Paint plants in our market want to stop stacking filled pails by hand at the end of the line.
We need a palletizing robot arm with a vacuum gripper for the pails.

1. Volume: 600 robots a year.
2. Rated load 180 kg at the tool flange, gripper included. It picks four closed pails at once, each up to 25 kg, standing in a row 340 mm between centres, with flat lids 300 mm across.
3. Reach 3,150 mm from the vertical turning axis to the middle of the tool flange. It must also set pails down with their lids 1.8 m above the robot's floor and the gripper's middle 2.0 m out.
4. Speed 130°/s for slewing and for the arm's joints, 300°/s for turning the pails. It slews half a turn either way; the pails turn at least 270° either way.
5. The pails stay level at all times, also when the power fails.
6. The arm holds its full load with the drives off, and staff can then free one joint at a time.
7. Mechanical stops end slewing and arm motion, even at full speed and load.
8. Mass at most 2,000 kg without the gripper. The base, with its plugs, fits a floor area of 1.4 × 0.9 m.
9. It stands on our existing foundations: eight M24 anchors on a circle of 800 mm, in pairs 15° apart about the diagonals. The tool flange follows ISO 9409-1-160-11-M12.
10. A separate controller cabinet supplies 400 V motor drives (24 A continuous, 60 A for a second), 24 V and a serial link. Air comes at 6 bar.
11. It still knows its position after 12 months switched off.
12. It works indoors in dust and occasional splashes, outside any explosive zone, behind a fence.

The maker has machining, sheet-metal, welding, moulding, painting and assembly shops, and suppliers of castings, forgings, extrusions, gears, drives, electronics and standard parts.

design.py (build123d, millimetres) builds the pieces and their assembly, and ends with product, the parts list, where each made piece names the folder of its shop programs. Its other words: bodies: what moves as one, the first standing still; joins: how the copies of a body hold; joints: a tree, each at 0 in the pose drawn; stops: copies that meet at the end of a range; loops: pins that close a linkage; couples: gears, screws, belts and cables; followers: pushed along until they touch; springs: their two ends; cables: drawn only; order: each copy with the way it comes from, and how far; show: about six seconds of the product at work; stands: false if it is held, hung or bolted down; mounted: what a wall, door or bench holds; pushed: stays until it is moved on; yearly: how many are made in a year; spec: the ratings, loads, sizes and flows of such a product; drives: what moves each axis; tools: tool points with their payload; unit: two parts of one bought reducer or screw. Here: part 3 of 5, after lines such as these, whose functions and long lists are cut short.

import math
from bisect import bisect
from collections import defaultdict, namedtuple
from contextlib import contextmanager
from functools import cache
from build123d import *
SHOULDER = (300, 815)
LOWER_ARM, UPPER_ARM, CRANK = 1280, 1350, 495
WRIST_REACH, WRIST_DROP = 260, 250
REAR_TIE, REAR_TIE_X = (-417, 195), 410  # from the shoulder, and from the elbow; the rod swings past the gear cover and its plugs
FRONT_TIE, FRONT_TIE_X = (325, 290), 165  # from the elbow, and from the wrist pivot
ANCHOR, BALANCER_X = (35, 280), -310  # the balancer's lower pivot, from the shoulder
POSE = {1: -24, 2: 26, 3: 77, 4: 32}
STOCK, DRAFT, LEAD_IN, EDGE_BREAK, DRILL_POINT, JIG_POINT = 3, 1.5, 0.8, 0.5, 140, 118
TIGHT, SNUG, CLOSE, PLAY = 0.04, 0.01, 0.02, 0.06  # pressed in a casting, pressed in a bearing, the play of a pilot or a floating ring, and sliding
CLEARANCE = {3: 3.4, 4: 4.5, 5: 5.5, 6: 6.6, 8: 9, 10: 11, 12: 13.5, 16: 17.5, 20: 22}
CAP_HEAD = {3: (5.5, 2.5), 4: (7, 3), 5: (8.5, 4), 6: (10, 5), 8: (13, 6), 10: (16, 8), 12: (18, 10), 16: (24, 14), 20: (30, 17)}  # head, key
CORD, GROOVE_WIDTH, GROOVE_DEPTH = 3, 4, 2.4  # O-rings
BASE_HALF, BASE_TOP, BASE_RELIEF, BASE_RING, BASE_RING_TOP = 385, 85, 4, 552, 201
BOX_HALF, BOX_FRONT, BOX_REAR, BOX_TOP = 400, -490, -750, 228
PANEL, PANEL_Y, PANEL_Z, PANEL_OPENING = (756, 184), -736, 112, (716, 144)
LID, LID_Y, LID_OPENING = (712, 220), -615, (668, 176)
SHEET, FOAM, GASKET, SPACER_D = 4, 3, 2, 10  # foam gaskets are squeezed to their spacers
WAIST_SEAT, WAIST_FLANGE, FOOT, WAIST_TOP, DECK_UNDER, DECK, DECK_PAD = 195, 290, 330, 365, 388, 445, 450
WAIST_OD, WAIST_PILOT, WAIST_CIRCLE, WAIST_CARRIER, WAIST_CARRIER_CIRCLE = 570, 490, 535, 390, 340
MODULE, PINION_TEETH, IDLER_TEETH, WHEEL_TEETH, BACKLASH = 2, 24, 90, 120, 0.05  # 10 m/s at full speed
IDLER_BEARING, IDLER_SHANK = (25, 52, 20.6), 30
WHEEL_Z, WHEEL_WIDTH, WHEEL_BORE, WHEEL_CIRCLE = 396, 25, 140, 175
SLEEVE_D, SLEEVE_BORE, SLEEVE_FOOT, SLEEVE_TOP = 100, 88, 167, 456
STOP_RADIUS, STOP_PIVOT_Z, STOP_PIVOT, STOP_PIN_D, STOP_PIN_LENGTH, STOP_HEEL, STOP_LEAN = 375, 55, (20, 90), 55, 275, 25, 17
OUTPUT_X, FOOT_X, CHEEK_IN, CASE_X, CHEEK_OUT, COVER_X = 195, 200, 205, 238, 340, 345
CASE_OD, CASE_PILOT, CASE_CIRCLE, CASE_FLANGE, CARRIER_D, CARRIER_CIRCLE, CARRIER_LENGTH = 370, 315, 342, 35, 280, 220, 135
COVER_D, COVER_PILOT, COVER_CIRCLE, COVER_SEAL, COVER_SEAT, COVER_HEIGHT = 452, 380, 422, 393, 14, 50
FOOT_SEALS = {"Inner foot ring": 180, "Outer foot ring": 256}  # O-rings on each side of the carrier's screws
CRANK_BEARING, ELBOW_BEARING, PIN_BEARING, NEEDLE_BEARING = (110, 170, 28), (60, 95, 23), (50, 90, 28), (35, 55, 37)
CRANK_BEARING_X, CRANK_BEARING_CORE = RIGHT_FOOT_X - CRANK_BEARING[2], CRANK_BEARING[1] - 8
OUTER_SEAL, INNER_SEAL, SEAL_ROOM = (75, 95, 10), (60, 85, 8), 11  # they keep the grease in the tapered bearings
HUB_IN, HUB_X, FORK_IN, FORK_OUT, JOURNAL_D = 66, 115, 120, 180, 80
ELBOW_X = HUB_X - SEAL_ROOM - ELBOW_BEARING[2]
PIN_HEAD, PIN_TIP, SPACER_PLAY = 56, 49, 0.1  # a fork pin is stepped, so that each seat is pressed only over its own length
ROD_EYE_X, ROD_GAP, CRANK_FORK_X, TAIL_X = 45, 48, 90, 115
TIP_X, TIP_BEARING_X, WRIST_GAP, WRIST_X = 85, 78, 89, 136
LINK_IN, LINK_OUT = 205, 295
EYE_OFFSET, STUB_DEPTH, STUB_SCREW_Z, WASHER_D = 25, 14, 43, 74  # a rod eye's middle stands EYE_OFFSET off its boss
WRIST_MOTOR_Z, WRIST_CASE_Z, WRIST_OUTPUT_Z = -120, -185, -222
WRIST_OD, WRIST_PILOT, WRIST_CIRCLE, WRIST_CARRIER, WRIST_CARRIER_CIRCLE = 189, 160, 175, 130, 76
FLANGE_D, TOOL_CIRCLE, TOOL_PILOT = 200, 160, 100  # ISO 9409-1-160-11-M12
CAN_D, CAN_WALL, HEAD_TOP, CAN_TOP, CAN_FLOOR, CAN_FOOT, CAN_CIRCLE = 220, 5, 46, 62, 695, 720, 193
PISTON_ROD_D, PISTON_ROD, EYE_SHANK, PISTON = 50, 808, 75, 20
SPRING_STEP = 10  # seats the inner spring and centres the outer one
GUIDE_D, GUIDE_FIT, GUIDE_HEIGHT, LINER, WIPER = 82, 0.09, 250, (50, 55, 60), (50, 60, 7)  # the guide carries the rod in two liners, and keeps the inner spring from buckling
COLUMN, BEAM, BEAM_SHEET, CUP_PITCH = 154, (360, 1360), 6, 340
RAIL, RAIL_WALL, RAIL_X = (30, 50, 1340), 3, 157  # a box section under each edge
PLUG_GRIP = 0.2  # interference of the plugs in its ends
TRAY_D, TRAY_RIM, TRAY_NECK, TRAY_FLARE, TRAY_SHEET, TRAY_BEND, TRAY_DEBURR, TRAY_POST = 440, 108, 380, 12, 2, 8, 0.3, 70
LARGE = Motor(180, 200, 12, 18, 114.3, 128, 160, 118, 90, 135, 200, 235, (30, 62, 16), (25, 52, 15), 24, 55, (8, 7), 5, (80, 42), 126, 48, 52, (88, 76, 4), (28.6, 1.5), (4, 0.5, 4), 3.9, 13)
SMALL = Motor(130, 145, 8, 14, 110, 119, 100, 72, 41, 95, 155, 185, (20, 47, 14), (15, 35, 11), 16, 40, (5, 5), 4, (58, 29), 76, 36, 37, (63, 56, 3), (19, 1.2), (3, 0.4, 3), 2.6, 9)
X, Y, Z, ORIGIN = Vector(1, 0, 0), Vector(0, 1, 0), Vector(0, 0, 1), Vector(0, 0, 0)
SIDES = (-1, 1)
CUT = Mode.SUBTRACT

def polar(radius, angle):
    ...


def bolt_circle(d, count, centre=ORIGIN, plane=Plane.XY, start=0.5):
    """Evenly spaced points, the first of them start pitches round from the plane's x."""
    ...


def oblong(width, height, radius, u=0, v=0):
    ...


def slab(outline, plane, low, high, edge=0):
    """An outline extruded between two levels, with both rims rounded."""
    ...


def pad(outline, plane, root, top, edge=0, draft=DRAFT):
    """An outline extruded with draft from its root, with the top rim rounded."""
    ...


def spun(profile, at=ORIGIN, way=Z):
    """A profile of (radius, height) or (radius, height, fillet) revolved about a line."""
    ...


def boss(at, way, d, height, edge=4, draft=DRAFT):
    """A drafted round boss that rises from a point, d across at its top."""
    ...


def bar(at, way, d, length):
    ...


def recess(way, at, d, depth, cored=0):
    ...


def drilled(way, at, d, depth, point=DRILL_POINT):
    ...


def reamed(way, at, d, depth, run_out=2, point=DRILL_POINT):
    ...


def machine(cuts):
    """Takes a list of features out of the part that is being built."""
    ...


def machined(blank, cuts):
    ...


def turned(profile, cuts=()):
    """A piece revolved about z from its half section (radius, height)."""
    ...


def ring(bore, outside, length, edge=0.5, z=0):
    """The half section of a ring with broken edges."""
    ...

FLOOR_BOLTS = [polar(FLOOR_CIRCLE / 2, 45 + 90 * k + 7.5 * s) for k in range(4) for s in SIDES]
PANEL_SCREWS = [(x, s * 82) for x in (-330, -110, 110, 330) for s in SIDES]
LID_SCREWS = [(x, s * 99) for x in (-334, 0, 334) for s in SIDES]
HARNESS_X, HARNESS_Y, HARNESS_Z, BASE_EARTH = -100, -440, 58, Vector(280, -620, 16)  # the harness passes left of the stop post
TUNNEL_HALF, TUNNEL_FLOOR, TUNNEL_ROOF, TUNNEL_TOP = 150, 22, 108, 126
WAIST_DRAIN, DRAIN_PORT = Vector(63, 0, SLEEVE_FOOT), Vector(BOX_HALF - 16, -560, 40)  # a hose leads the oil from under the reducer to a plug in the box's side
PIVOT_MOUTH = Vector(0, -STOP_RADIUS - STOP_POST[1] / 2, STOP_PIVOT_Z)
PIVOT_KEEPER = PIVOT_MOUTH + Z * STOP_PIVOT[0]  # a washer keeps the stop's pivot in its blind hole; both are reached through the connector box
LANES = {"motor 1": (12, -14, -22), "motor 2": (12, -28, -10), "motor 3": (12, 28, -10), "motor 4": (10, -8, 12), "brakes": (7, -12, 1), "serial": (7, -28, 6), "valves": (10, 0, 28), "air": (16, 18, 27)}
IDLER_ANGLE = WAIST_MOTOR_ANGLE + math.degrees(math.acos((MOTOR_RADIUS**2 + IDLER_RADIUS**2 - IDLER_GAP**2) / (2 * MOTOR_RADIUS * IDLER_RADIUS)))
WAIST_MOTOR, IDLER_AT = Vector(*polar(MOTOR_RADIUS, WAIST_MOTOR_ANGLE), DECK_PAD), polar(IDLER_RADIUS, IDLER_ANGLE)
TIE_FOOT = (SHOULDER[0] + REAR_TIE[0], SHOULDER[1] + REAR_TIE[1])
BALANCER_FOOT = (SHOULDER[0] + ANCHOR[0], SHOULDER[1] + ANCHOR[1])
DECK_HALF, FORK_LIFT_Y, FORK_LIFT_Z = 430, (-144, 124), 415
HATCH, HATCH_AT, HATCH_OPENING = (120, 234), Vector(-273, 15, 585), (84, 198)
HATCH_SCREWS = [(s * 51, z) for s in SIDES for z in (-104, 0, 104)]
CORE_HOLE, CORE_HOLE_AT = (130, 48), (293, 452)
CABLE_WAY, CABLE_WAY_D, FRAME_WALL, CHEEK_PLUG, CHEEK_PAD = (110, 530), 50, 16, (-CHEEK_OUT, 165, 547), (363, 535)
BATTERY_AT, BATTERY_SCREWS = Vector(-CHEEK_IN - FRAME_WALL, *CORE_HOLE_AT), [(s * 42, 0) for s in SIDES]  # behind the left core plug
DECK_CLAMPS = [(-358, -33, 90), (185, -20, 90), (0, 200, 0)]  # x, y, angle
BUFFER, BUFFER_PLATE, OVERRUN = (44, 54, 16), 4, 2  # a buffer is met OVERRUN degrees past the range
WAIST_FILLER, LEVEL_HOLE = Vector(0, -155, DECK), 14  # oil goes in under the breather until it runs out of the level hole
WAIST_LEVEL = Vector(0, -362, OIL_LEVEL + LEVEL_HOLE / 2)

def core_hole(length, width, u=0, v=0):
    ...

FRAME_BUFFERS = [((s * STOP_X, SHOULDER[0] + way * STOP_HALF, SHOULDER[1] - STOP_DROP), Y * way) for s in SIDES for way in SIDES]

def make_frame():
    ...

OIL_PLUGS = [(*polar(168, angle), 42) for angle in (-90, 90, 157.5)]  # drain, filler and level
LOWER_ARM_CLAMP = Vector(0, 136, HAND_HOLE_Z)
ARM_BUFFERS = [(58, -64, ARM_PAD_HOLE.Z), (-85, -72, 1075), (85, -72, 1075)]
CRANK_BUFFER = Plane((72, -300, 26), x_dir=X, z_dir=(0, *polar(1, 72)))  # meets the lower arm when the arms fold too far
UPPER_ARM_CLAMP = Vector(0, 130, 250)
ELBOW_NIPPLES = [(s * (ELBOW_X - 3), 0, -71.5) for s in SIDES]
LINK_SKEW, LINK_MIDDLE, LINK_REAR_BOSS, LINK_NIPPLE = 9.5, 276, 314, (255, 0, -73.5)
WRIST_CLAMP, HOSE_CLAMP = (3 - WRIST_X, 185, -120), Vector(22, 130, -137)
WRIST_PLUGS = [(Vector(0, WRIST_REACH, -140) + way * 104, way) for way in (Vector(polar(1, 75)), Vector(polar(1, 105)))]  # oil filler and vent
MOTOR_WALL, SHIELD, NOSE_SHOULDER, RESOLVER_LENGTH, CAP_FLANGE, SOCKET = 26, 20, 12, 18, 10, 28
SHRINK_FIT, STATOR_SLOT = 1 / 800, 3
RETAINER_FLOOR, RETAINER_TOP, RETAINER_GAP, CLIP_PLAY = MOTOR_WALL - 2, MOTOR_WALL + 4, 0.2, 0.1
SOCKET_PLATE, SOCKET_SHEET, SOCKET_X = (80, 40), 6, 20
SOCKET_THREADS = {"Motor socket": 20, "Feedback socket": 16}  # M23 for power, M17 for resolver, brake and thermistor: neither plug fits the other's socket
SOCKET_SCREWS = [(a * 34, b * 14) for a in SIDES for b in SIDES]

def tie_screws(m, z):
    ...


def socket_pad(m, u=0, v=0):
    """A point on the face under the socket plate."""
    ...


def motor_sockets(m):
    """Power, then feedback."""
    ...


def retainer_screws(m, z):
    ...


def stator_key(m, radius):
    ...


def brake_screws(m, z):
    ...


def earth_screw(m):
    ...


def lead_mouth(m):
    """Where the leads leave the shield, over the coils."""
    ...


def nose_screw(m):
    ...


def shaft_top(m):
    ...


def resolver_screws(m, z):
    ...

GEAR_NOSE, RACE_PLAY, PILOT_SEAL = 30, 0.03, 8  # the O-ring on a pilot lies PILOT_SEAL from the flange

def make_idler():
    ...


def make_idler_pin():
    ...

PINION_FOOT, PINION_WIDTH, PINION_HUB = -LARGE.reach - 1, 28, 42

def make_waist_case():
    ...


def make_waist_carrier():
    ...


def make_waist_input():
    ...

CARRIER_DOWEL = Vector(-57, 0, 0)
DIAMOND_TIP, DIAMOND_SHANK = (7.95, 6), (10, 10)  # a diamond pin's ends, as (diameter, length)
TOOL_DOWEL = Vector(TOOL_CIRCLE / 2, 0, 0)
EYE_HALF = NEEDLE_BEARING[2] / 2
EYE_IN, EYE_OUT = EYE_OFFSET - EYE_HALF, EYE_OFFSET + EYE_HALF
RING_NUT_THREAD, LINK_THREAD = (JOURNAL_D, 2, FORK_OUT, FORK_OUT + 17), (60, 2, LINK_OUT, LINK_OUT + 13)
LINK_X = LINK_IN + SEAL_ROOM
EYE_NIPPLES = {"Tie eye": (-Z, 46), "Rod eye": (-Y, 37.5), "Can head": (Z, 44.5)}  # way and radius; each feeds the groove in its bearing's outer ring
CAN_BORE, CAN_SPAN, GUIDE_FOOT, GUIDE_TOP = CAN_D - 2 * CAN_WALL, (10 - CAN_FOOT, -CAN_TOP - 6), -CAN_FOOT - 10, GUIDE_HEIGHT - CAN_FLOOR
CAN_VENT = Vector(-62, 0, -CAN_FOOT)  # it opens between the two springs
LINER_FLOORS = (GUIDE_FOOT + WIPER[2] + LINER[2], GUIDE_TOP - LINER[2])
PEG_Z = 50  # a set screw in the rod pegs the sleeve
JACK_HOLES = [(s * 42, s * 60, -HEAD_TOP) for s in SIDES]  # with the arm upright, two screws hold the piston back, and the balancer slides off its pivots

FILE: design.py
# ---------------------------------------------------------------- Covers, boards and gripper

INSET, INSETS_X = (178, 148), (-196, -4)
INSET_SCREWS = [(a * 81, b * 66) for a in SIDES for b in SIDES]
POWER_AT, SIGNAL_AT, AIR_AT = (145, 0), (208, -46), (-52, -40)
Han = namedtuple("Han", "flange hood cutout screws")  # bulkhead housings: Han 16 B for power and Han 24 B for the customer's 24 V, so that neither hood fits the other
POWER_HAN, CUSTOMER_HAN = (Han(span + 10, span - 10, (35, span - 21), [(a * 16, b * span / 2) for a in SIDES for b in SIDES]) for span in (103, 130))
BOARD, BOARD_CORNER, STANDOFF, STANDOFF_D = 1.6, 2, 10, 4.2
MEASUREMENT_BOARD, MEASUREMENT_BOARD_V, BRAKE_BOARD, BRAKE_BOARD_V = (72, 100), -44, (72, 56), 38
BUTTONS = [(18 * k - 27, 83) for k in range(4)]
# Upright keyed sockets on the boards
RESOLVER_SOCKETS, SERIAL_SOCKET, BRAKES_IN, BATTERY_SOCKET = {1: (-14, -42), 2: (14, -42), 3: (14, -29), 4: (-14, -29)}, (-16, 42), (16, 42), (-1, 42)
BRAKE_SUPPLY, BRAKES_OUT, BUTTON_PADS = (-14, -18), (14, -18), [(-u, 15) for u, _ in BUTTONS]
CLAMP = (84, 16, 26)
CUPS = [(0, CUP_PITCH * (k - 1.5)) for k in range(4)]
VALVE_BOX, VALVE_BOX_Y, CUP_THREAD, CUP_STEM, BEAM_CLAMP = (290, 120, 95), 610, 28, 46, (102, 380)
VALVE_FACE = VALVE_BOX_Y - VALVE_BOX[1] / 2 + 1
VALVE_SCREWS = [(a * 125, b * 45) for a in SIDES for b in SIDES]
BEAM_DOWELS, TRAY_POSTS, TRAY_BORE = [(s * TOOL_CIRCLE / 2, 0) for s in SIDES], [(a * 75, b * 75) for a in SIDES for b in SIDES], 190  # the posts' screws lie inside the coil
TRAY_OUTLETS, TRAY_OUTLET_Z, ELBOW_Z = {"valves": 72, "air": 58}, 29, 52  # angles round the rim


def plate(size, radius, thickness, holes=(), windows=()):
    """A flat blank with round holes (d, points) and oblong windows (size, point)."""
    with BuildPart() as blank:
        with BuildSketch():
            RectangleRounded(*size, radius)
            for d, points in holes:
                with Locations(*points):
                    Circle(d / 2, mode=CUT)
            for window, point in windows:
                with Locations(point):
                    RectangleRounded(*window, 3, mode=CUT)
        extrude(amount=thickness)
    return blank.part


def broken(blank, *levels):
    """A plate whose outline is chamfered on the faces at the given heights."""
    with BuildPart() as piece:
        add(blank)
        faces = [face for face in piece.faces().filter_by(Plane.XY) if round(face.center().Z) in levels]
        chamfer([edge for face in faces for edge in face.outer_wire().edges()], EDGE_BREAK)
    return piece.part


def shifted(points, u=0, v=0):
    return [(a + u, b + v) for a, b in points]


def board_holes(size):
    return [(a * (size[0] / 2 - 5), b * (size[1] / 2 - 5)) for a in SIDES for b in SIDES]


PANEL_TAPS = [p for x in INSETS_X for p in shifted(INSET_SCREWS, x)] + shifted(POWER_HAN.screws, *POWER_AT)
CUSTOMER_TAPS = [(v, u) for u, v in CUSTOMER_HAN.screws]
STANDOFFS = shifted(board_holes(MEASUREMENT_BOARD), v=MEASUREMENT_BOARD_V) + shifted(board_holes(BRAKE_BOARD), v=BRAKE_BOARD_V)


def make_connector_plate():
    return plate(PANEL, 26, SHEET, [(CLEARANCE[6], PANEL_SCREWS), (4, PANEL_TAPS), (25.4, [SIGNAL_AT])], [(POWER_HAN.cutout, POWER_AT), *[((146, 116), (x, 0)) for x in INSETS_X]])


def make_customer_plate():
    return plate(INSET, 5, SHEET, [(CLEARANCE[4], INSET_SCREWS), (4, CUSTOMER_TAPS), (25.4, [AIR_AT])], [(CUSTOMER_HAN.cutout[::-1], (0, 0))])


def make_blanking_plate():
    return plate(INSET, 5, SHEET, [(CLEARANCE[4], INSET_SCREWS)])


def base_lid_blank():
    return plate(LID, 14, SHEET, [(CLEARANCE[6], LID_SCREWS)])


def make_base_lid():
    return broken(base_lid_blank(), 0, SHEET)


def make_board_cover():
    return plate(HATCH, 14, SHEET, [(CLEARANCE[6], HATCH_SCREWS), (STANDOFF_D, STANDOFFS), (12, BUTTONS)])


def gasket(size, radius, opening, points):
    return plate(size, radius, FOAM, [(SPACER_D - 0.4, points)], [(opening, (0, 0))])


def make_panel_gasket():
    return gasket(PANEL, 26, PANEL_OPENING, PANEL_SCREWS)


def make_lid_gasket():
    return gasket(LID, 14, LID_OPENING, LID_SCREWS)


def make_hatch_gasket():
    return gasket(HATCH, 14, HATCH_OPENING, HATCH_SCREWS)


def make_measurement_board():
    return plate(MEASUREMENT_BOARD, BOARD_CORNER, BOARD, [(3.2, board_holes(MEASUREMENT_BOARD))])


def make_brake_board():
    return plate(BRAKE_BOARD, BOARD_CORNER, BOARD, [(3.2, board_holes(BRAKE_BOARD))])


def gripper_beam_blank():
    return plate(BEAM, 15, BEAM_SHEET, [(CLEARANCE[12], bolt_circle(TOOL_CIRCLE, 6)), (20.4, CUPS), (6, [BEAM_CLAMP, *TRAY_POSTS]), (8, BEAM_DOWELS),
                                        (CLEARANCE[8], shifted(VALVE_SCREWS, v=VALVE_BOX_Y)), (40, [(0, 0)])])  # the wrist's oil is drained through the middle


def make_gripper_beam():
    return broken(gripper_beam_blank(), 0, BEAM_SHEET)


def make_gripper_rail():
    width, height, length = RAIL
    with BuildPart() as rail:
        with BuildSketch():
            RectangleRounded(width, height, 2 * RAIL_WALL)
            RectangleRounded(width - 2 * RAIL_WALL, height - 2 * RAIL_WALL, RAIL_WALL, mode=CUT)
        extrude(amount=length / 2, both=True)
    return rail.part


def tray_outlet(lane, radius=TRAY_D / 2):
    return Vector(*polar(radius, TRAY_OUTLETS[lane]), TRAY_OUTLET_Z)


HOSE_TRAY_CUTS = [drilled(-Z, TRAY_POSTS, CLEARANCE[6], 4), *[drilled(Vector(polar(1, angle)), [tray_outlet(lane)], 25, 5) for lane, angle in TRAY_OUTLETS.items()]]


def tray_section(bore=TRAY_BORE):
    """The inside of the dish: its rim is drawn in over the coil, and then flared, so that no hose meets the sheet's edge."""
    r, neck, throat = TRAY_D / 2 - TRAY_SHEET, TRAY_NECK / 2, TRAY_RIM - TRAY_FLARE
    return FilletPolyline((bore / 2, TRAY_SHEET), (r, TRAY_SHEET), (r, throat - r + neck), (neck, throat), (neck + TRAY_FLARE, TRAY_RIM), radius=TRAY_BEND)

def make_hose_tray():
    with BuildPart() as tray:
        with BuildSketch(Plane.XZ) as section:
            with BuildLine():
                tray_section()
                offset(amount=TRAY_SHEET, side=Side.RIGHT)
            make_face()
            chamfer(section.vertices().sort_by(Axis.Y)[-2:], TRAY_DEBURR)
        revolve(axis=Axis.Z)
        machine(HOSE_TRAY_CUTS)
    return tray.part


GRIPPER_COLUMN = [(67, 0), (92, 0), (93, 1), (93, COLUMN - 1), (92, COLUMN), ((TOOL_PILOT - PLAY) / 2, COLUMN), ((TOOL_PILOT - PLAY) / 2, COLUMN + 5), (TOOL_PILOT / 2 - 1, COLUMN + 6), (45, COLUMN + 6),
                  (45, COLUMN - 10), (67, COLUMN - 10)]
GRIPPER_COLUMN_CUTS = [drilled(-Z, bolt_circle(TOOL_CIRCLE, 6), CLEARANCE[12], COLUMN / 2 + 2), drilled(Z, bolt_circle(TOOL_CIRCLE, 6, (0, 0, COLUMN)), CLEARANCE[12], COLUMN / 2 + 2),
                       reamed(Z, [TOOL_DOWEL + Z * COLUMN], 12, 16), reamed(-Z, BEAM_DOWELS[:1], 8, 14), reamed(-Z, BEAM_DOWELS[1:], *DIAMOND_SHANK)]


def make_gripper_column():
    return turned(GRIPPER_COLUMN, GRIPPER_COLUMN_CUTS)


# ---------------------------------------------------------------- Standard and bought parts


@cache
def make_screw(size, length):
    head, key = CAP_HEAD[size]
    with BuildPart() as screw:
        add(turned([(0, -length), (size / 2 - 0.5, -length), (size / 2, 0.5 - length), (size / 2, 0), (head / 2, 0), (head / 2, 0.9 * size), (0.44 * head, size), (0, size)]))
        with BuildSketch(Plane.XY.offset(size)):
            RegularPolygon(key / 2, 6, major_radius=False)
        extrude(amount=-0.55 * size, mode=CUT)
    return screw.part


def make_button_screw():
    with BuildPart() as screw:
        add(spun([(0, -16), (3.5, -16), (4, -15.5), (4, 0), (7, 0), (7, 4.4, 3.6), (0, 4.4)]))
        with BuildSketch(Plane.XY.offset(4.4)):
            RegularPolygon(2.5, 6, major_radius=False)
        extrude(amount=-2.6, mode=CUT)
    return screw.part


def make_dowel(d, length):
    return turned([(0, 0), (d / 2 - 1, 0), (d / 2, 1), (d / 2, length - 1), (d / 2 - 1, length), (0, length)])


def make_diamond_pin():
    """Its tip bears on two narrow lands across x, and floats 0.1 each way along x, where the holes' distance scatters. The wider shank is trapped in the joint"""
    (d, tip), (shank, length) = DIAMOND_TIP, DIAMOND_SHANK
    r, top = shank / 2 + SNUG, tip + length
    with BuildPart() as pin:
        add(spun([(0, 0), (d / 2 - 1, 0), (d / 2, 1), (d / 2, tip), (0, tip)]))
        with BuildSketch():
            Polygon((0.4 * d, 0), (0, 0.65 * d), (-0.4 * d, 0), (0, -0.65 * d), align=None)
        extrude(amount=tip, mode=Mode.INTERSECT)
        add(spun([(0, tip), (r, tip), (r, top - 1), (r - 1, top), (0, top)]))
    return pin.part


def make_fitting(size, thread, flats, tip):
    """A threaded nipple: a hexagon 4 high, and over it a tip with the given half section."""
    with BuildPart() as fitting:
        add(turned([(0, -thread), (size / 2, -thread), (size / 2, 4), *tip]))
        with BuildSketch():
            RegularPolygon(flats / 2, 6, major_radius=False)
        extrude(amount=4)
        add(bar((0, 0, -thread), Z, size / 2 - 1, thread + tip[-1][1]), mode=CUT)
    return fitting.part


def make_grease_nipple():
    return make_fitting(6, 5, 7, [(2.2, 6), (3.2, 8), (2, 10.5), (0, 10.5)])


def make_drain_fitting():
    return make_fitting(10, 6, 13, [(6, 5), (6, 18), (0, 18)])


def make_air_inlet():
    return make_fitting(25, 22, 30, [(11, 6), (11, 24), (0, 24)])


def make_cup_elbow():
    with BuildPart() as elbow:
        add([bar((0, 0, CUP_STEM - 10), Z, 22, 27), bar((0, 0, ELBOW_Z), -X, 20, 28)])
        add([bar(ORIGIN, Z, 14, CUP_STEM), bar(ORIGIN, Z, 10, ELBOW_Z + 6), bar((0, 0, ELBOW_Z), -X, 8, 28)], mode=CUT)
    return elbow.part


def make_stud(size, length, key=0):
    with BuildPart() as stud:
        add(turned([(0, -length), (size / 2 - 0.6, -length), (size / 2, 0.6 - length), (size / 2, 0), (0, 0)]))
        if key:
            with BuildSketch():
                RegularPolygon(key / 2, 6, major_radius=False)
            extrude(amount=-6, mode=CUT)
    return stud.part


def make_nut(size, flats, height):
    with BuildPart() as nut:
        with BuildSketch():
            RegularPolygon(flats / 2, 6, major_radius=False)
            Circle(size / 2, mode=CUT)
        extrude(amount=height)
    return nut.part


def make_lock_nut(size, outside, height):
    with BuildPart() as nut:
        add(turned([(size / 2, 0), (outside / 2, 0), (outside / 2, height - 2), (outside / 2 - 3, height), (size / 2, height)]))
        with BuildSketch(), PolarLocations(outside / 2, 4):
            Rectangle(5, outside / 10)
        extrude(amount=height, mode=CUT)
    return nut.part


def raceway(bore, outside, width, balls, play=0):
    r = (bore + 0.38 * (outside - bore)) / 2 + play
    return r, [(r, width / 3 - play), (r + 2, width / 3 - play), (r + 2, 2 * width / 3 + play), (r, 2 * width / 3 + play)] * balls


def make_inner_ring(bore, outside, width, balls=False):
    r, collar = raceway(bore, outside, width, balls)
    section = ring(bore, 2 * r, width, 0.3)
    return turned([*section[:3], *collar, *section[3:]])


def make_outer_ring(bore, outside, width, balls=False):
    r, collar = raceway(bore, outside, width, balls, RACE_PLAY)
    section = ring(2 * r, outside, width, 0.3)
    return turned([*section[:7], *collar[::-1], section[7]])


def make_lip_seal(bore, outside, width):
    a, b = bore / 2, outside / 2
    return turned([(a + 1, 0), (b, 0), (b, width), (b - 2, width), (b - 2, 2), (a + 3, 2), (a + 3, width - 1), (a, width - 1), (a, width - 3)])


def make_o_ring(d):
    with BuildPart() as o_ring:
        Torus(d / 2, CORD / 2)
    return o_ring.part


def make_plug(head, height, key):
    with BuildPart() as plug:
        add(turned([(0, -12), (9.4, -12), (10, -11.4), (10, 0), (head / 2, 0), (head / 2, height - 1), (head / 2 - 1, height), (0, height)]))
        with BuildSketch(Plane.XY.offset(height)):
            RegularPolygon(key / 2, 6, major_radius=False)
        extrude(amount=-7, mode=CUT)
    return plug.part


def make_breather():
    """A baffle in its stem throws back the spray, and a membrane under its hood passes only air."""
    with BuildPart() as breather:
        add(turned([(4, -12), (9.4, -12), (10, -11.4), (10, 0), (10, 14), (14, 14), (14, 22), (12, 24), (0, 24), (0, 18), (4, 18)]))
        with BuildSketch():
            RegularPolygon(12, 6, major_radius=False)
            Circle(4, mode=CUT)
        extrude(amount=8)
        add(bar((-12, 0, 12), X, 3, 24), mode=CUT)
    return breather.part


def make_vent_plug():
    return turned([(3, -8), (5, -8), (5, 0), (12, 0), (12, 7), (10, 9), (3, 9)])


def make_core_plug():
    with BuildPart() as plug:
        add(pad(core_hole(CORE_HOLE[0] + 12, CORE_HOLE[1] + 12), Plane.XY, 0, 5, 3))
        add(slab(core_hole(*CORE_HOLE), Plane.XY, -FRAME_WALL, 0))
        add(pad(core_hole(CORE_HOLE[0] + 3, CORE_HOLE[1] + 3), Plane.XY, -FRAME_WALL, -FRAME_WALL - 4, draft=30))  # barb
        add(pad(core_hole(CORE_HOLE[0] - 12, CORE_HOLE[1] - 12), Plane.XY, 6, -8, 2), mode=CUT)
    return plug.part


def make_grommet():
    r = CABLE_WAY_D / 2
    return turned([(r - 4, 1), (r - 2, 3), (r + 5, 3), (r + 5, 0), (r, 0), (r, -FRAME_WALL), (r + 1.5, -FRAME_WALL), (r - 1, -FRAME_WALL - 4), (r - 4, -FRAME_WALL - 1)])


def make_tray_grommet():
    return turned([(8, 2), (9, 3), (16, 3), (16, 0), (12.5, 0), (12.5, -2.6), (14, -2.6), (12, -6), (9, -6), (8, -5)])


def make_bell_mouth():
    r = SLEEVE_BORE / 2
    return spun([(r - 2, -18, 1), (r, -18), (r, 0), (r + 8, 0), (r + 8, 8, 2), (r - 2, 8, 7.5)])


def make_bolt_cap():
    return turned([(0, 0), (26, 0), (26, -10), (28.1, -10), (28.5, 0), (31, 0), (30, 2), (0, 3)])


def make_rail_plug():
    """It covers the sawn end of a rail"""
    width, height, _ = RAIL
    with BuildPart() as plug:
        add(pad(oblong(width, height, 2 * RAIL_WALL), Plane.XY, 0, 4, 2))
        add(slab(oblong(width - 2 * RAIL_WALL + PLUG_GRIP, height - 2 * RAIL_WALL + PLUG_GRIP, RAIL_WALL), Plane.XY, -12, 0))
        add(slab(oblong(width - 2 * RAIL_WALL - 4, height - 2 * RAIL_WALL - 4, 1), Plane.XY, -12, 1), mode=CUT)
        chamfer(plug.faces().sort_by(Axis.Z)[0].outer_wire().edges(), 1)
    return plug.part


def make_battery():
    with BuildPart() as battery:
        add(plate((96, 30), 6, 3, [(CLEARANCE[4], BATTERY_SCREWS)]))
        add(pad(oblong(70, 40, 5), Plane.XY, 0, 40, 3))
    return battery.part


def make_buffer(height=BUFFER[2]):
    return machined(pad(oblong(*BUFFER[:2], 8), Plane.XY, 0, height, 4), [recess(Z, [(0, 0, height)], 15, height - BUFFER_PLATE), drilled(Z, [(0, 0, BUFFER_PLATE)], CLEARANCE[8], 7)])


def make_cable_clamp():
    length, width, height = CLAMP
    with BuildPart() as clamp:
        with BuildSketch(Plane.XZ), Locations((0, height / 2)):
            RectangleRounded(length, height, 3)
            with GridLocations(44, 0, 2, 1):
                SlotOverall(32, 17, mode=CUT)
        extrude(amount=width / 2, both=True)
        machine([drilled(Z, [(0, 0, height)], CLEARANCE[6], height)])
    return clamp.part


def make_harness_clamp():
    top = TUNNEL_ROOF - HARNESS_Z
    with BuildPart() as clamp:
        with BuildSketch(Plane.XZ):
            Circle(top - 4)
            for d, x, y in LANES.values():
                with Locations((x, -y)):
                    Circle(d / 2 + 0.5, mode=CUT)
        extrude(amount=10, both=True)
        add(bar((0, 0, top), -Z, 16, 8))
        machine([drilled(Z, [(0, 0, top)], 8, 14)])
    return clamp.part


def make_han_connector(han):
    with BuildPart() as connector:
        add(plate((43, han.flange), 4, 4, [(CLEARANCE[4], han.screws)]))
        add(slab(oblong(34, han.cutout[1] - 4, 3), Plane.XY, -22, 0))
        add(pad(oblong(43, han.hood, 6), Plane.XY, 4, 78, 8))
        add([slab(oblong(54, 14, 3, 0, s * 30), Plane.XY, 16, 36, 2) for s in SIDES])  # latches
        if han is CUSTOMER_HAN:
            add(boss((0, 4 - han.hood / 2, 54), -Y, 30, 30, 3))  # the gland of the side entry
    return connector.part


def make_signal_connector():
    return turned([(0, -18), (12.5, -18), (12.5, 0), (19, 0), (19, 4), (16, 4), (16, 12), (18, 12), (18, 34), (11, 52), (0, 52)])


def make_brake_button():
    """The button lies 5 down in its guard collar, where only a fingertip reaches it."""
    return turned([(0, -18), (4.5, -18), (4.5, -10), (6, -10), (6, 0), (8.5, 0), (8.5, 11), (7, 11), (7, 3), (4.5, 3), (4.5, 5.5), (0, 6)])


def make_vacuum_cup():
    return turned([(4, CUP_STEM), (7, CUP_STEM), (7, CUP_THREAD), (10, CUP_THREAD), (10, 0), (30, 0), (30, -30), (112, -34), (116, -50), (135, -72), (131, -74), (108, -54), (4, -54)])


def make_valve_box():
    return machined(pad(oblong(*VALVE_BOX[:2], 10), Plane.XY, 0, VALVE_BOX[2], 5), [drilled(-Z, [(*p, 0) for p in VALVE_SCREWS], 8, 16)])


# ---------------------------------------------------------------- Where the links stand


def spot(place, *point):
    return (place * Pos(*point)).position


def heading(place, way=Z):
    return spot(place, way) - place.position


def aimed(at, way):
    """A place whose z points along way; across the arm, its y stays upright."""
    return Location(Plane(Vector(at), x_dir=Y * way.X if abs(way.X) == 1 else X, z_dir=way))


ON_BASE, ON_FRAME = Rot(0, 0, -POSE[1]), Location()
ON_LOWER, ON_CRANK = (Pos(0, *SHOULDER) * Rot(-POSE[axis], 0, 0) for axis in (2, 3))
ON_LINK = Pos(spot(ON_LOWER, 0, 0, LOWER_ARM))
ON_UPPER = ON_LINK * Rot(-POSE[3], 0, 0)
ON_ROD = Pos(spot(ON_CRANK, 0, -CRANK, 0)) * Rot(-POSE[2], 0, 0)
ON_WRIST = Pos(spot(ON_UPPER, 0, UPPER_ARM, 0))
ON_FLANGE = ON_WRIST * Pos(0, WRIST_REACH, -WRIST_DROP) * Rot(0, 0, POSE[4])
ON_BEAM = ON_FLANGE * Pos(0, 0, -COLUMN - BEAM_SHEET)
ON_LOWER_TIE = Pos(REAR_TIE_X, *TIE_FOOT) * Rot(-POSE[2], 0, 0)
ON_UPPER_TIE = ON_LINK * Pos(FRONT_TIE_X, *FRONT_TIE) * Rot(-POSE[3] - 90, 0, 0)
BALANCER = ON_LINK.position - Vector(0, *BALANCER_FOOT)
ON_CAN = ON_LINK * Pos(BALANCER_X, 0, 0) * Rot(-math.degrees(math.atan2(BALANCER.Y, BALANCER.Z)), 0, 0)
ON_PISTON = ON_CAN * Pos(0, 0, -BALANCER.length)
SPRING_LENGTH = CAN_FLOOR + EYE_SHANK + PISTON_ROD - BALANCER.length
SPRING_SEATS = {"Outer spring": 0, "Inner spring": SPRING_STEP}
ON_PANEL, ON_HATCH = ON_BASE * aimed((0, PANEL_Y - GASKET, PANEL_Z), -Y), aimed(HATCH_AT - Y * GASKET, -Y)
ON_BOARD = {board: ON_HATCH * Pos(0, v, SHEET - STANDOFF) * Rot(0, 180, 0) for board, v in (("Measurement board", MEASUREMENT_BOARD_V), ("Brake board", BRAKE_BOARD_V))}
ON_COVER = {s: aimed((s * COVER_X, *SHOULDER), X * s) for s in SIDES}
ON_MOTOR = {1: Pos(WAIST_MOTOR) * Rot(0, 0, -90), 2: ON_COVER[-1] * Pos(0, 0, COVER_HEIGHT), 3: ON_COVER[1] * Pos(0, 0, COVER_HEIGHT),
            4: ON_WRIST * Pos(0, WRIST_REACH, WRIST_MOTOR_Z) * Rot(0, 0, -90)}
ON_STOP_PIN = ON_BASE * Pos(0, -STOP_RADIUS, STOP_PIVOT_Z)
ON_TRAY, ON_BATTERY = ON_BEAM * Pos(0, 0, BEAM_SHEET + TRAY_POST), aimed(BATTERY_AT, -X)
# The waist gears stand tooth in gap.
IDLER_TURN, MESH_ANGLE = IDLER_ANGLE + 180 + 180 / IDLER_TEETH, math.degrees(math.atan2(WAIST_MOTOR.Y - IDLER_AT[1], WAIST_MOTOR.X - IDLER_AT[0]))
PINION_TURN = MESH_ANGLE + 180 + (180 + (MESH_ANGLE - IDLER_TURN) * IDLER_TEETH) / PINION_TEETH
OVER = Rot(180, 0, 0)

# ---------------------------------------------------------------- Assembly: each copy's place, body, joins and step

PLACES, BODIES, JOINS, STEPS = defaultdict(list), defaultdict(list, base=[]), [], [[]]


def copy(piece, body, place):
    PLACES[piece].append(place)
    BODIES[body].append(f"{piece}-{len(PLACES[piece])}")
    return BODIES[body][-1]


def step(copies, way=None, travel=0):
    STEPS[-1].append({"put": copies, **({"from": way, "travel": travel} if travel and STEPS[-1] else {})})


def put(piece, body, place, travel=0, way=Z, **joins):
    """One copy, which comes from its own way; joins: kind=the copies that hold it."""
    name = copy(piece, body, place)
    step([name], heading(place, way), travel)
    JOINS.extend([name, other, kind] for kind, others in joins.items() for other in others)
    return name


def screws(size, length, body, place, points, way=Z, deep=0):
    step([copy(f"Screw M{size}x{length}", body, place * aimed(p, way)) for p in points], heading(place, way), deep + length + 15)


def bearing(kind, inner_body, outer_body, place, travel, way=Z, shaft=None, housing=None):
    inner, outer = copy(f"{kind} inner ring", inner_body, place), copy(f"{kind} outer ring", outer_body, place)
    step([inner, outer], heading(place, way), travel)
    JOINS.extend([one, other, "press"] for one, other in ((inner, shaft), (outer, housing)) if other)
    return inner


@contextmanager
def group(name, way=None, travel=0):
    """What is built aside, and then goes in as one."""
    STEPS.append([])
    yield
    steps = STEPS.pop()
    STEPS[-1].append({"group": name, "steps": steps})
    step([f"@{name}"], way, travel)


def lifted(points, z):
    return [(*p, z) for p in points]


def sized(piece, m):
    return piece if m is LARGE else f"Wrist {piece.lower()}"


def fit_motor(axis, m, body):
    at, rotor, brake_top = ON_MOTOR[axis], f"rotor {axis}", m.joint + SHIELD + m.brake_length
    spin = at * Rot(0, 0, PINION_TURN + 90 if axis == 1 else 0)
    with group(f"motor {axis}", heading(at), 120):
        housing = put(sized("Stator housing", m), body, at)
        put(sized("Stator", m), body, at, m.joint, press=[housing])
        put("Stator screw", body, at * aimed(stator_key(m, m.stator / 2 - STATOR_SLOT + 12), -Y), 30)
        front = bearing(sized("Front bearing", m), rotor, body, at * Pos(0, 0, MOTOR_WALL - m.front[2]), m.joint, housing=housing)
        put(sized("Bearing retainer", m), body, at, m.joint)
        screws(m.retainer[2], 4 * m.retainer[2], body, at, retainer_screws(m, RETAINER_TOP), deep=m.joint)
        with group(rotor, heading(at), m.joint + m.reach + 10):  # a sleeve through the seal's bore backs the inner ring
            shaft = put(sized("Motor shaft", m), rotor, spin, press=[front])
            put(sized("Rotor", m), rotor, spin, m.length, press=[shaft])
            bearing(sized("Rear bearing", m), rotor, body, at * Pos(0, 0, m.joint), 100, Z, shaft)
            put(sized("Bearing spring", m), body, at * Pos(0, 0, m.joint + m.rear[2]), 100)
        put(sized("Circlip", m), rotor, at * Pos(0, 0, MOTOR_WALL - m.front[2]) * OVER, 80)
        put(sized("Motor seal", m), body, at * Pos(0, 0, 3) * OVER, 80, press=[housing])
        with group(f"brake housing {axis}", heading(at), 100):
            shield = put(sized("Brake housing", m), body, at)
            put(sized("Lead bush", m), body, at * Pos(lead_mouth(m)), 40, -Z, glue=[shield])
            put("Earth lug", body, at * Pos(earth_screw(m)), 60)
            screws(4, 8, body, at, [earth_screw(m) + Z], deep=45)
        brake, hub = copy(sized("Brake", m), body, at), copy(sized("Brake hub", m), rotor, at)
        step([brake, hub], heading(at), 80)
        screws(m.tie, 55 if m is LARGE else 45, body, at, brake_screws(m, brake_top))
        resolver, core = copy(sized("Resolver", m), body, at), copy(sized("Resolver rotor", m), rotor, at)
        step([resolver, core], heading(at), 40)
        JOINS.extend([[hub, shaft, "press"], [core, shaft, "glue"]])  # retaining compound
        put(sized("Resolver washer", m), rotor, at * Pos(0, 0, shaft_top(m)), 20)
        screws(4, 10, rotor, at, [(0, 0, shaft_top(m) + 2)])
        screws(3, 8, body, at, resolver_screws(m, brake_top + 3))
        with group(f"sockets {axis}", heading(at, -Y), 30):  # on sealant
            put("Socket plate", body, at * aimed(socket_pad(m), -Y))
            for socket, point in zip(SOCKET_THREADS, motor_sockets(m)):
                put(socket, body, at * aimed(point, -Y), 30)
        screws(4, 16, body, at * aimed(socket_pad(m), -Y), lifted(SOCKET_SCREWS, SOCKET_SHEET))
        put(sized("Motor cap", m), body, at, 40)
        screws(m.tie, 90 if m is LARGE else 80, body, at, tie_screws(m, m.cap + CAP_FLANGE))
        put(sized("Key", m), rotor, spin, 100, X, press=[shaft])
        if axis == 1:
            put("Pinion", rotor, spin, 60, -Z)
            put("Pinion washer", rotor, spin * Pos(0, 0, PINION_FOOT) * OVER, 20)
            screws(8, 20, rotor, spin, [(0, 0, PINION_FOOT - 4)], -Z)
        else:
            put(sized("Input gear", m), rotor, spin, 60, -Z)
            screws(nose_screw(m), 45, rotor, spin, [(0, 0, -m.reach - GEAR_NOSE)], -Z)
        put(sized("Motor gasket ring", m), body, at * Pos(0, 0, GROOVE_DEPTH / 2), 120, -Z)
    screws(m.bolt, 30 if m is LARGE else 25, body, at, bolt_circle(m.circle, 4, (0, 0, m.flange)))


def fit_waist():
    put("Frame", "frame", ON_FRAME)
    pin, idler = put("Idler pin", "frame", Pos(IDLER_AT), 70, press=["Frame-1"]), Pos(*IDLER_AT, WHEEL_Z) * Rot(0, 0, IDLER_TURN)  # with sealant
    with group("idler"):
        bearing("Idler bearing", "frame", "idler", idler, 40, -Z, pin, put("Idler", "idler", idler))
    STEPS[-1][-1]["path"] = [-Z * 27, -Vector(polar(90, IDLER_ANGLE)), -Z * 150]
    put("Pinion washer", "frame", idler * OVER, 20)
    screws(8, 20, "frame", idler, [(0, 0, -4)], -Z)
    with group("waist reducer", -Z, 200):
        wheel = Rot(0, 0, IDLER_ANGLE)
        step([copy("Waist case", "frame", ON_FRAME), copy("Waist carrier", "base", ON_BASE), copy("Waist input", "centre gear", wheel)])
        put("Waist pilot ring", "frame", Pos(0, 0, FOOT + PILOT_SEAL), 160)
        put("Small pilot ring", "base", Pos(0, 0, WAIST_SEAT + GROOVE_DEPTH / 2), 20, -Z)
        put("Centre gear", "centre gear", wheel * Pos(0, 0, WHEEL_Z), 30)
        screws(8, 30, "centre gear", wheel, bolt_circle(WHEEL_CIRCLE, 6, (0, 0, WHEEL_Z + WHEEL_WIDTH - 9)))
    screws(12, 60, "frame", ON_FRAME, bolt_circle(WAIST_CIRCLE, 16, (0, 0, WAIST_FLANGE)), -Z)
    with group("base", -Z, 400):
        put("Base", "base", ON_BASE)
        put("Cable sleeve", "base", ON_BASE, 160, press=["Base-1"])  # with sealant
        put("Bell mouth", "base", Pos(0, 0, SLEEVE_FOOT) * OVER, 195, press=["Cable sleeve-1"])
        put("Drain fitting", "base", ON_BASE * aimed(WAIST_DRAIN, -Z), 185)
        put("Drain fitting", "base", ON_BASE * aimed(DRAIN_PORT, -X))
        STEPS[-1][-1]["path"] = [heading(ON_BASE, -X) * 100, Z * 250]
        put("Drain plug", "base", ON_BASE * aimed(DRAIN_PORT + X * 15, X), 20)
        put("Stop pin", "stop pin", ON_STOP_PIN * Rot(0, STOP_LEAN, 0), 240)
        put("Stop pivot", "base", ON_BASE * aimed(PIVOT_MOUTH, Y), 430, -Z, press=["Base-1"])
        put("Keeper washer", "base", ON_BASE * aimed(PIVOT_KEEPER, -Y), 340)
        screws(8, 20, "base", ON_BASE, [PIVOT_KEEPER - Y * 4], -Y, deep=330)
        put("Harness clamp", "base", ON_BASE * Pos(HARNESS_X, HARNESS_Y, HARNESS_Z), 120, -Z)
        screws(8, 30, "base", ON_BASE, [(HARNESS_X, HARNESS_Y, TUNNEL_TOP)])
    screws(16, 55, "base", ON_BASE, bolt_circle(WAIST_CARRIER_CIRCLE, 16, (0, 0, SLEEVE_FOOT + 2)), -Z)
    put("Waist seal", "frame", Pos(0, 0, DECK_PAD) * OVER, 40, -Z, press=["Frame-1"])
    put("Bell mouth", "base", Pos(0, 0, SLEEVE_TOP), 40, press=["Cable sleeve-1"])
    for point, way in FRAME_BUFFERS:
        fit_buffer("frame", aimed(point, way), "End buffer")
    put("Waist oil plug", "frame", aimed(WAIST_LEVEL, -Y), 20)
    put("Breather", "frame", Pos(WAIST_FILLER), 20)
    for point in FLOOR_BOLTS:
        put("Bolt cap", "base", ON_BASE * Pos(*point, BASE_TOP), 20, press=["Base-1"])
    for x, y, angle in DECK_CLAMPS:
        fit_clamp("frame", Pos(x, y, DECK) * Rot(0, 0, angle))
    put("Grommet", "frame", aimed((-CHEEK_IN, *CABLE_WAY), X), 30, snap=["Frame-1"])


def fit_clamp(body, place):
    put("Cable clamp", body, place, 330)
    screws(6, 35, body, place, [(0, 0, CLAMP[2])])


def fit_buffer(body, place, piece="Buffer"):
    put(piece, body, place, 20)
    put("Buffer screw", body, place * Pos(0, 0, BUFFER_PLATE), 75)


def fit_shoulder():
    with group("lower arm and crank", Z, 600):
        put("Lower arm", "lower arm", ON_LOWER)
        for point, piece in zip(ARM_BUFFERS, ("Buffer", "White buffer", "White buffer")):
            fit_buffer("lower arm", ON_LOWER * aimed(point, -Y), piece)
        fit_clamp("lower arm", ON_LOWER * aimed(LOWER_ARM_CLAMP, -Y))
        with group("crank", X, 300):
            crank = put("Crank", "crank", ON_CRANK)
            bearing("Crank bearing", "crank", "lower arm", ON_LOWER * aimed((CRANK_BEARING_X, 0, 0), X), 80, -Z, crank)
            fit_buffer("crank", ON_CRANK * Location(CRANK_BUFFER))
    for axis, s, body, link in ((2, -1, "lower arm", ON_LOWER), (3, 1, "crank", ON_CRANK)):
        case, carrier, cover = aimed((s * OUTPUT_X, *SHOULDER), X * s), link * aimed((s * OUTPUT_X, 0, 0), X * s), ON_COVER[s]
        for seal in FOOT_SEALS:
            put(seal, body, carrier * Pos(0, 0, -GROOVE_DEPTH / 2), 200)
        with group(f"reducer {axis}", X * s, 250):
            step([copy("Shoulder case", "frame", case), copy("Shoulder carrier", body, carrier)])
            put("Shoulder pilot ring", "frame", case * Pos(0, 0, CASE_X - OUTPUT_X - PILOT_SEAL), 50, -Z)
        screws(12, 55, "frame", case, bolt_circle(CASE_CIRCLE, 16, (0, 0, CASE_X + CASE_FLANGE - OUTPUT_X)))
        screws(16, 150, body, carrier, bolt_circle(CARRIER_CIRCLE, 12, (0, 0, CARRIER_LENGTH - 17)))
        put("Cover gasket ring", "frame", cover * Pos(0, 0, -GROOVE_DEPTH / 2), 100)
        put("Gear cover", "frame", cover, 100)
        screws(10, 30, "frame", cover, bolt_circle(COVER_CIRCLE, 16, (0, 0, COVER_SEAT)))
        for plug, point in zip(("Oil plug", "Filler plug", "Filler plug"), OIL_PLUGS):
            put(plug, "frame", cover * Pos(point), 30)
        fit_motor(axis, LARGE, "frame")


def fit_elbow():
    with group("upper arm", heading(ON_LOWER), 400):
        arm = put("Upper arm", "upper arm", ON_UPPER)
        fit_clamp("upper arm", ON_UPPER * aimed(UPPER_ARM_CLAMP, -Z))
        for s, nipple in zip(SIDES, ELBOW_NIPPLES):
            hub = ON_UPPER * aimed(ORIGIN, X * s)
            bearing("Elbow bearing", "lower arm", "upper arm", hub * Pos(0, 0, ELBOW_X), 50, housing=arm)
            put("Outer elbow seal", "upper arm", hub * Pos(0, 0, HUB_X - OUTER_SEAL[2]), 30, press=[arm])
            put("Grease nipple", "upper arm", ON_UPPER * aimed(nipple, -Z), 20)
            bearing("Pin bearing", "wrist", "upper arm", ON_WRIST * aimed((s * (TIP_BEARING_X - PIN_BEARING[2]), 0, 0), X * s), 70, housing=arm)
    # While a journal is pressed in, an anvil between the hubs backs its inner ring through the empty seal bore; the inner seals follow from there.
    for number, (journal, s) in enumerate(zip(("Left journal", "Right journal"), SIDES), 1):
        place = ON_LOWER * aimed((0, 0, LOWER_ARM), X * s)
        put(journal, "lower arm", place, 140, press=["Lower arm-1", f"Elbow bearing inner ring-{number}"])
        put("Ring nut", "lower arm", place * Pos(0, 0, FORK_OUT), 180)
    for s in SIDES:
        put("Inner elbow seal", "upper arm", ON_UPPER * aimed(X * s * (HUB_IN + 1), X * s), press=[arm])
        STEPS[-1][-1]["path"] = [X * -s * HUB_IN, heading(ON_LOWER, -Y) * 300]


def fit_pin(pin, body, place, fork, rings, lock_x, way=-Y):
    put(pin, body, place * aimed(ORIGIN, X), 300, -Z, press=[fork, *rings])
    put("Lock screw", body, place * aimed(X * lock_x + way * (PIN_TIP / 2 + 25), way), 50)


def fit_parallel_rod():
    rings = []
    with group("parallel rod", heading(ON_CRANK, -Y), 200):
        rod = put("Parallel rod", "parallel rod", ON_ROD)
        for body, z in (("crank", 0), ("upper arm", LOWER_ARM)):
            rings.append(bearing("Pin bearing", body, "parallel rod", ON_ROD * aimed((-PIN_BEARING[2] / 2, 0, z), X), 70, housing=rod))
            for s in SIDES:
                put("Rod spacer", body, ON_ROD * aimed((0, 0, z), X * s), 50)
    for pin, body, link, fork, inner, half, lock_x in (("Crank pin", "crank", ON_CRANK, "Crank-1", rings[0], CRANK_FORK_X, 66), ("Tail pin", "upper arm", ON_UPPER, "Upper arm-1", rings[1], TAIL_X, 80)):
        fit_pin(pin, body, link * Pos(0, -CRANK, 0), fork, [inner], lock_x)
        for s in SIDES:
            put("Thread plug", body, link * aimed((s * half, -CRANK, 0), X * s), 30)


def fit_wrist():
    for s in SIDES:
        put("Wrist spacer", "wrist", ON_WRIST * aimed(ORIGIN, X * s), 30)
    with group("wrist", Y, 300):
        put("Wrist housing", "wrist", ON_WRIST)
        case = ON_WRIST * Pos(0, WRIST_REACH, WRIST_OUTPUT_Z)
        with group("reducer 4", -Z, 60):
            step([copy("Wrist case", "wrist", case), copy("Wrist carrier", "flange", case * Rot(0, 0, POSE[4]))])
            put("Small pilot ring", "wrist", case * Pos(0, 0, WRIST_CASE_Z - WRIST_OUTPUT_Z + PILOT_SEAL), 40)
        screws(8, 35, "wrist", case, bolt_circle(WRIST_CIRCLE, 12, (0, 0, WRIST_CASE_Z - WRIST_OUTPUT_Z - 20)), -Z)
        put("Drain plug", "flange", case * OVER, 20)
        put("Diamond pin", "flange", case * Rot(0, 0, POSE[4]) * Pos(CARRIER_DOWEL - Z * DIAMOND_TIP[1]), 30, -Z, press=["Wrist carrier-1"])
        put("Tool flange", "flange", ON_FLANGE, 30, -Z)
        screws(10, 30, "flange", ON_FLANGE, bolt_circle(WRIST_CARRIER_CIRCLE, 8, (0, 0, 18)), -Z)
        fit_motor(4, SMALL, "wrist")
        fit_clamp("wrist", ON_WRIST * aimed(WRIST_CLAMP, -X))
        fit_clamp("wrist", ON_WRIST * aimed(HOSE_CLAMP, -Y))
        for point, way in WRIST_PLUGS:
            put("Wrist oil plug", "wrist", ON_WRIST * Location(Plane(point, z_dir=way)), 20)
    fit_pin("Wrist pin", "wrist", ON_WRIST, "Wrist housing-1", ["Pin bearing inner ring-1", "Pin bearing inner ring-2"], 112, Z)
    for s in SIDES:
        put("Wrist cap", "wrist", ON_WRIST * aimed((s * WRIST_X, 0, 0), X * s) * OVER, 40, -Z)

@contextmanager
def pivots(*ends):
    """Stub shafts before a rod goes on, washers and nuts after. Each end: body, casting (none on a journal), the eye's middle, the side that the stub points to."""
    places = [aimed(eye - X * (s * EYE_OFFSET), X * s) for _, _, eye, s in ends]
    for (body, casting, _, _), place in zip(ends, places):
        if casting:
            put("Stub shaft", body, place, 50, press=[casting])
            screws(12, 80, body, place, [(0, 0, STUB_SCREW_Z)])
        put("Sealing washer", body, place * Pos(0, 0, EYE_IN - 2), 60)
    yield
    for (body, *_), place in zip(ends, places):
        put("Sealing washer", body, place * Pos(0, 0, EYE_OUT + 0.1), 30)
        put("Cover washer", body, place * Pos(0, 0, EYE_OUT), 30)
        put("Pivot nut", body, place * Pos(0, 0, EYE_OUT + 7), 30)


def fit_needles(eye, place, pin_body, body):
    bearing("Needle bearing", pin_body, body, place * aimed((-EYE_HALF, 0, 0), X), 130, housing=eye)
    way, radius = EYE_NIPPLES[eye.split("-")[0]]
    put("Grease nipple", body, place * aimed(way * radius, way), 20)


def tie_rod(tube, body, place, length, pin_bodies):
    tube = put(tube, body, place)
    ends = (place, place * Pos(0, 0, length) * OVER)
    eyes = [put("Tie eye", body, end, 40, -Z, weld=[tube]) for end in ends]  # MAG, in a jig; both eyes are then bored in one clamping
    for eye, end, pin_body in zip(eyes, ends, pin_bodies):
        fit_needles(eye, end, pin_body, body)


def fit_levelling():
    right = ON_LOWER * aimed((0, 0, LOWER_ARM), X)
    with pivots(("wrist", "Wrist housing-1", spot(ON_UPPER_TIE, 0, 0, UPPER_ARM), 1)), group("link", X, 140):
        link = put("Link", "link", ON_LINK)
        bearing("Elbow bearing", "lower arm", "link", right * Pos(0, 0, LINK_X), 60, -Z, "Right journal-1", link)
        put("Outer elbow seal", "link", right * Pos(0, 0, LINK_IN + OUTER_SEAL[2]) * OVER, 40, press=[link])
        put("Grease nipple", "link", ON_LINK * aimed(LINK_NIPPLE, -Z), 20)
        bearing("Elbow bearing", "lower arm", "link", right * Pos(0, 0, LINK_OUT - ELBOW_BEARING[2]), 110, Z, "Right journal-1", link)
        with pivots(("link", link, ON_UPPER_TIE.position, -1)), group("upper tie rod", -X, 80):
            tie_rod("Upper tie tube", "upper tie", ON_UPPER_TIE, UPPER_ARM, ("link", "wrist"))
    put("Link nut", "lower arm", right * Pos(0, 0, LINK_OUT), 90)
    put("Through rod", "lower arm", right * Pos(0, 0, LINK_THREAD[3] + 24), 500)
    put("Nut M20", "lower arm", right * Pos(0, 0, LINK_THREAD[3]), 70)
    put("Link cap", "link", right * Pos(0, 0, LINK_OUT + 15), 80, press=[link])
    with pivots(("frame", "Frame-1", ON_LOWER_TIE.position, 1), ("link", link, spot(ON_LOWER_TIE, 0, 0, LOWER_ARM), 1)), group("lower tie rod", X, 80):
        tie_rod("Lower tie tube", "lower tie", ON_LOWER_TIE, LOWER_ARM, ("frame", "link"))


def fit_balancer():
    rod_foot = ON_PISTON * Pos(0, 0, EYE_SHANK)
    with pivots(("frame", "Frame-1", ON_PISTON.position, -1), ("lower arm", None, ON_CAN.position, -1)), group("balancer", -X, 100):
        can = put("Can", "can", ON_CAN)
        end = put("Can end", "can", ON_CAN, 60, -Z, weld=[can])  # MAG, all round
        put("Can ring", "can", ON_CAN, 40, weld=[can])
        put("Vent plug", "can", ON_CAN * aimed(CAN_VENT, -Z), 20)
        with group("guide", heading(ON_CAN, -Z), 300):
            guide = put("Guide bush", "can", ON_CAN, press=[end])
            put("Guide liner", "can", ON_CAN * Pos(0, 0, LINER_FLOORS[0]) * OVER, 80, press=[guide])
            put("Guide liner", "can", ON_CAN * Pos(0, 0, LINER_FLOORS[1]), 80, press=[guide])
            put("Rod wiper", "can", ON_CAN * Pos(0, 0, GUIDE_FOOT + WIPER[2]) * OVER, 20, press=[guide])
        for spring, seat in SPRING_SEATS.items():
            put(spring, "can", ON_CAN * Pos(0, 0, seat - CAN_FLOOR), 650)
        with group("piston", heading(ON_CAN), 900):
            put("Piston rod", "piston", rod_foot)
            put("Piston", "piston", rod_foot * Pos(0, 0, PISTON_ROD), 30)
            screws(20, 50, "piston", rod_foot, [(0, 0, PISTON_ROD + PISTON)])
        put("Rod sleeve", "piston", rod_foot, 200, -Z)
        put("Lock screw", "piston", rod_foot * aimed((0, -39, PEG_Z), -Y), 40)
        put("Eye stud", "piston", rod_foot * Pos(0, 0, 30), 60, -Z)
        fit_needles(put("Rod eye", "piston", ON_PISTON, 40, -Z), ON_PISTON, "frame", "piston")
        fit_needles(put("Can head", "can", ON_CAN, 30), ON_CAN, "lower arm", "can")
        screws(8, 25, "can", ON_CAN, bolt_circle(CAN_CIRCLE, 8, (0, 0, -HEAD_TOP - 6)))  # closed in a press
        for point in JACK_HOLES:
            put("Thread plug", "can", ON_CAN * Pos(point), 14)


def fit_gasket(piece, body, cover, points):
    put(piece, body, cover * Pos(0, 0, -GASKET), 20)
    step([copy("Gasket spacer", body, cover * Pos(*point, -GASKET)) for point in points], heading(cover), 20)


def fit_electrics():
    put("Battery", "frame", ON_BATTERY, 140)
    screws(4, 10, "frame", ON_BATTERY, lifted(BATTERY_SCREWS, 3))
    put("Thread plug", "frame", aimed(CHEEK_PLUG, -X), 30)
    fit_gasket("Hatch gasket", "frame", ON_HATCH, HATCH_SCREWS)
    with group("boards", -Y, 60):
        cover = put("Board cover", "frame", ON_HATCH)
        for point in STANDOFFS:
            put("Standoff", "frame", ON_HATCH * Pos(*point, SHEET) * OVER, 20, -Z, press=[cover])
        for point in BUTTONS:
            put("Brake button", "frame", ON_HATCH * Pos(*point, SHEET), 30)
        for board, place in ON_BOARD.items():
            put(board, "frame", place, 30)
        screws(3, 8, "frame", ON_HATCH, lifted(STANDOFFS, SHEET - STANDOFF - BOARD), -Z)
    screws(6, 12, "frame", ON_HATCH, lifted(HATCH_SCREWS, SHEET))
    put("Earth lug", "base", ON_BASE * Pos(BASE_EARTH), 20)
    screws(4, 8, "base", ON_BASE, [BASE_EARTH + Z])
    fit_gasket("Panel gasket", "base", ON_PANEL, PANEL_SCREWS)
    with group("connector plate", heading(ON_PANEL), 50):
        put("Connector plate", "base", ON_PANEL)
        for inset, x in zip(("Customer plate", "Blanking plate"), INSETS_X):
            put(inset, "base", ON_PANEL * Pos(x, 0, SHEET), 30)
            screws(4, 8, "base", ON_PANEL, lifted(shifted(INSET_SCREWS, x), 2 * SHEET))
        for piece, han, place in (("Han connector", POWER_HAN, Pos(*POWER_AT, SHEET)), ("Customer connector", CUSTOMER_HAN, Pos(INSETS_X[0], 0, 2 * SHEET) * Rot(0, 0, 90))):
            put(piece, "base", ON_PANEL * place, 50)
            screws(4, 8, "base", ON_PANEL * place, lifted(han.screws, 4))
        put("Signal connector", "base", ON_PANEL * Pos(*SIGNAL_AT, SHEET), 50)
        put("Signal nut", "base", ON_PANEL * Pos(*SIGNAL_AT, 0) * OVER, 30)
        air = ON_PANEL * Pos(INSETS_X[0], 0) * Pos(*AIR_AT, SHEET)
        put("Air inlet", "base", air * Pos(0, 0, SHEET), 110)
        put("Signal nut", "base", air * OVER, 30)
    screws(6, 12, "base", ON_PANEL, lifted(PANEL_SCREWS, SHEET))
    lid = ON_BASE * Pos(0, LID_Y, BOX_TOP + GASKET)
    fit_gasket("Lid gasket", "base", lid, LID_SCREWS)
    put("Base lid", "base", lid, 30)
    screws(6, 12, "base", lid, lifted(LID_SCREWS, SHEET))
    for s in SIDES:
        put("Core plug", "frame", aimed((s * CHEEK_OUT, *CORE_HOLE_AT), X * s), 100, snap=["Frame-1"])
        for y in FORK_LIFT_Y:
            put("Thread plug", "frame", aimed((s * DECK_HALF, y, FORK_LIFT_Z), X * s), 30)


def fit_gripper():
    put("Dowel", "flange", ON_FLANGE * Pos(TOOL_DOWEL - Z * 15), 30, -Z, press=["Tool flange-1"])
    put("Gripper column", "flange", ON_FLANGE * Pos(0, 0, -COLUMN), 30, -Z)
    for pin, point in zip(("Small dowel", "Diamond pin"), BEAM_DOWELS):
        put(pin, "flange", ON_BEAM * Pos(point), 30, -Z, press=["Gripper column-1"])
    with group("gripper", -Z, 160):
        beam = put("Gripper beam", "flange", ON_BEAM)
        for s in SIDES:
            middle = Vector(s * RAIL_X, 0, -RAIL[1] / 2)
            rail = put("Gripper rail", "flange", ON_BEAM * aimed(middle, Y), 30, Y, weld=[beam])  # MAG, stitched on both sides
            for way in (-Y, Y):
                put("Rail plug", "flange", ON_BEAM * aimed(middle + way * RAIL[2] / 2, way), 20, press=[rail])  # after plating
        fit_clamp("flange", ON_BEAM * Pos(*BEAM_CLAMP, BEAM_SHEET))
        put("Valve box", "flange", ON_BEAM * Pos(0, VALVE_BOX_Y, BEAM_SHEET), 30)
        screws(8, 20, "flange", ON_BEAM, lifted(shifted(VALVE_SCREWS, v=VALVE_BOX_Y), 0), -Z)
        step([copy("Tray post", "flange", ON_BEAM * Pos(*point, BEAM_SHEET)) for point in TRAY_POSTS], Z, 30)
        with group("tray", Z, 40):
            tray = put("Hose tray", "flange", ON_TRAY)
            for lane, angle in TRAY_OUTLETS.items():
                put("Tray grommet", "flange", ON_TRAY * Location(Plane(tray_outlet(lane), z_dir=Vector(polar(1, angle)))), 20, snap=[tray])
        screws(6, 80, "flange", ON_TRAY, lifted(TRAY_POSTS, TRAY_SHEET))
    screws(12, 180, "flange", ON_BEAM, bolt_circle(TOOL_CIRCLE, 6), -Z)
    for point in CUPS:
        cup = put("Vacuum cup", "flange", ON_BEAM * Pos(point), 110, -Z)
        put("Cup nut", "flange", ON_BEAM * Pos(*point, BEAM_SHEET), 45)
        if abs(point[1]) < TRAY_D / 2:
            put("Cup elbow", "flange", ON_BEAM * Pos(point), 12, press=[cup])


fit_waist()
fit_shoulder()
fit_elbow()
fit_parallel_rod()
fit_wrist()
fit_levelling()
fit_balancer()
fit_electrics()
fit_motor(1, LARGE, "frame")
fit_gripper()


def placed(piece, shape):
    return [place * shape for place in PLACES[piece]]


if __name__ == "__main__":
    assembly = Compound(children=[
        *placed("Frame", make_frame()),  # Frame
        *placed("Idler pin", make_idler_pin()),  # Idler pin
        *placed("Idler", make_idler()),  # Idler
        *placed("Idler bearing inner ring", make_inner_ring(*IDLER_BEARING, balls=True)),  # Idler bearing inner ring
        *placed("Idler bearing outer ring", make_outer_ring(*IDLER_BEARING, balls=True)),  # Idler bearing outer ring
        *placed("Waist case", make_waist_case()),  # Waist case
        *placed("Waist carrier", make_waist_carrier()),  # Waist carrier
        *placed("Waist input", make_waist_input()),  # Waist input
        *placed("Waist pilot ring", make_o_ring(WAIST_PILOT - GROOVE_DEPTH)),  # Waist pilot ring
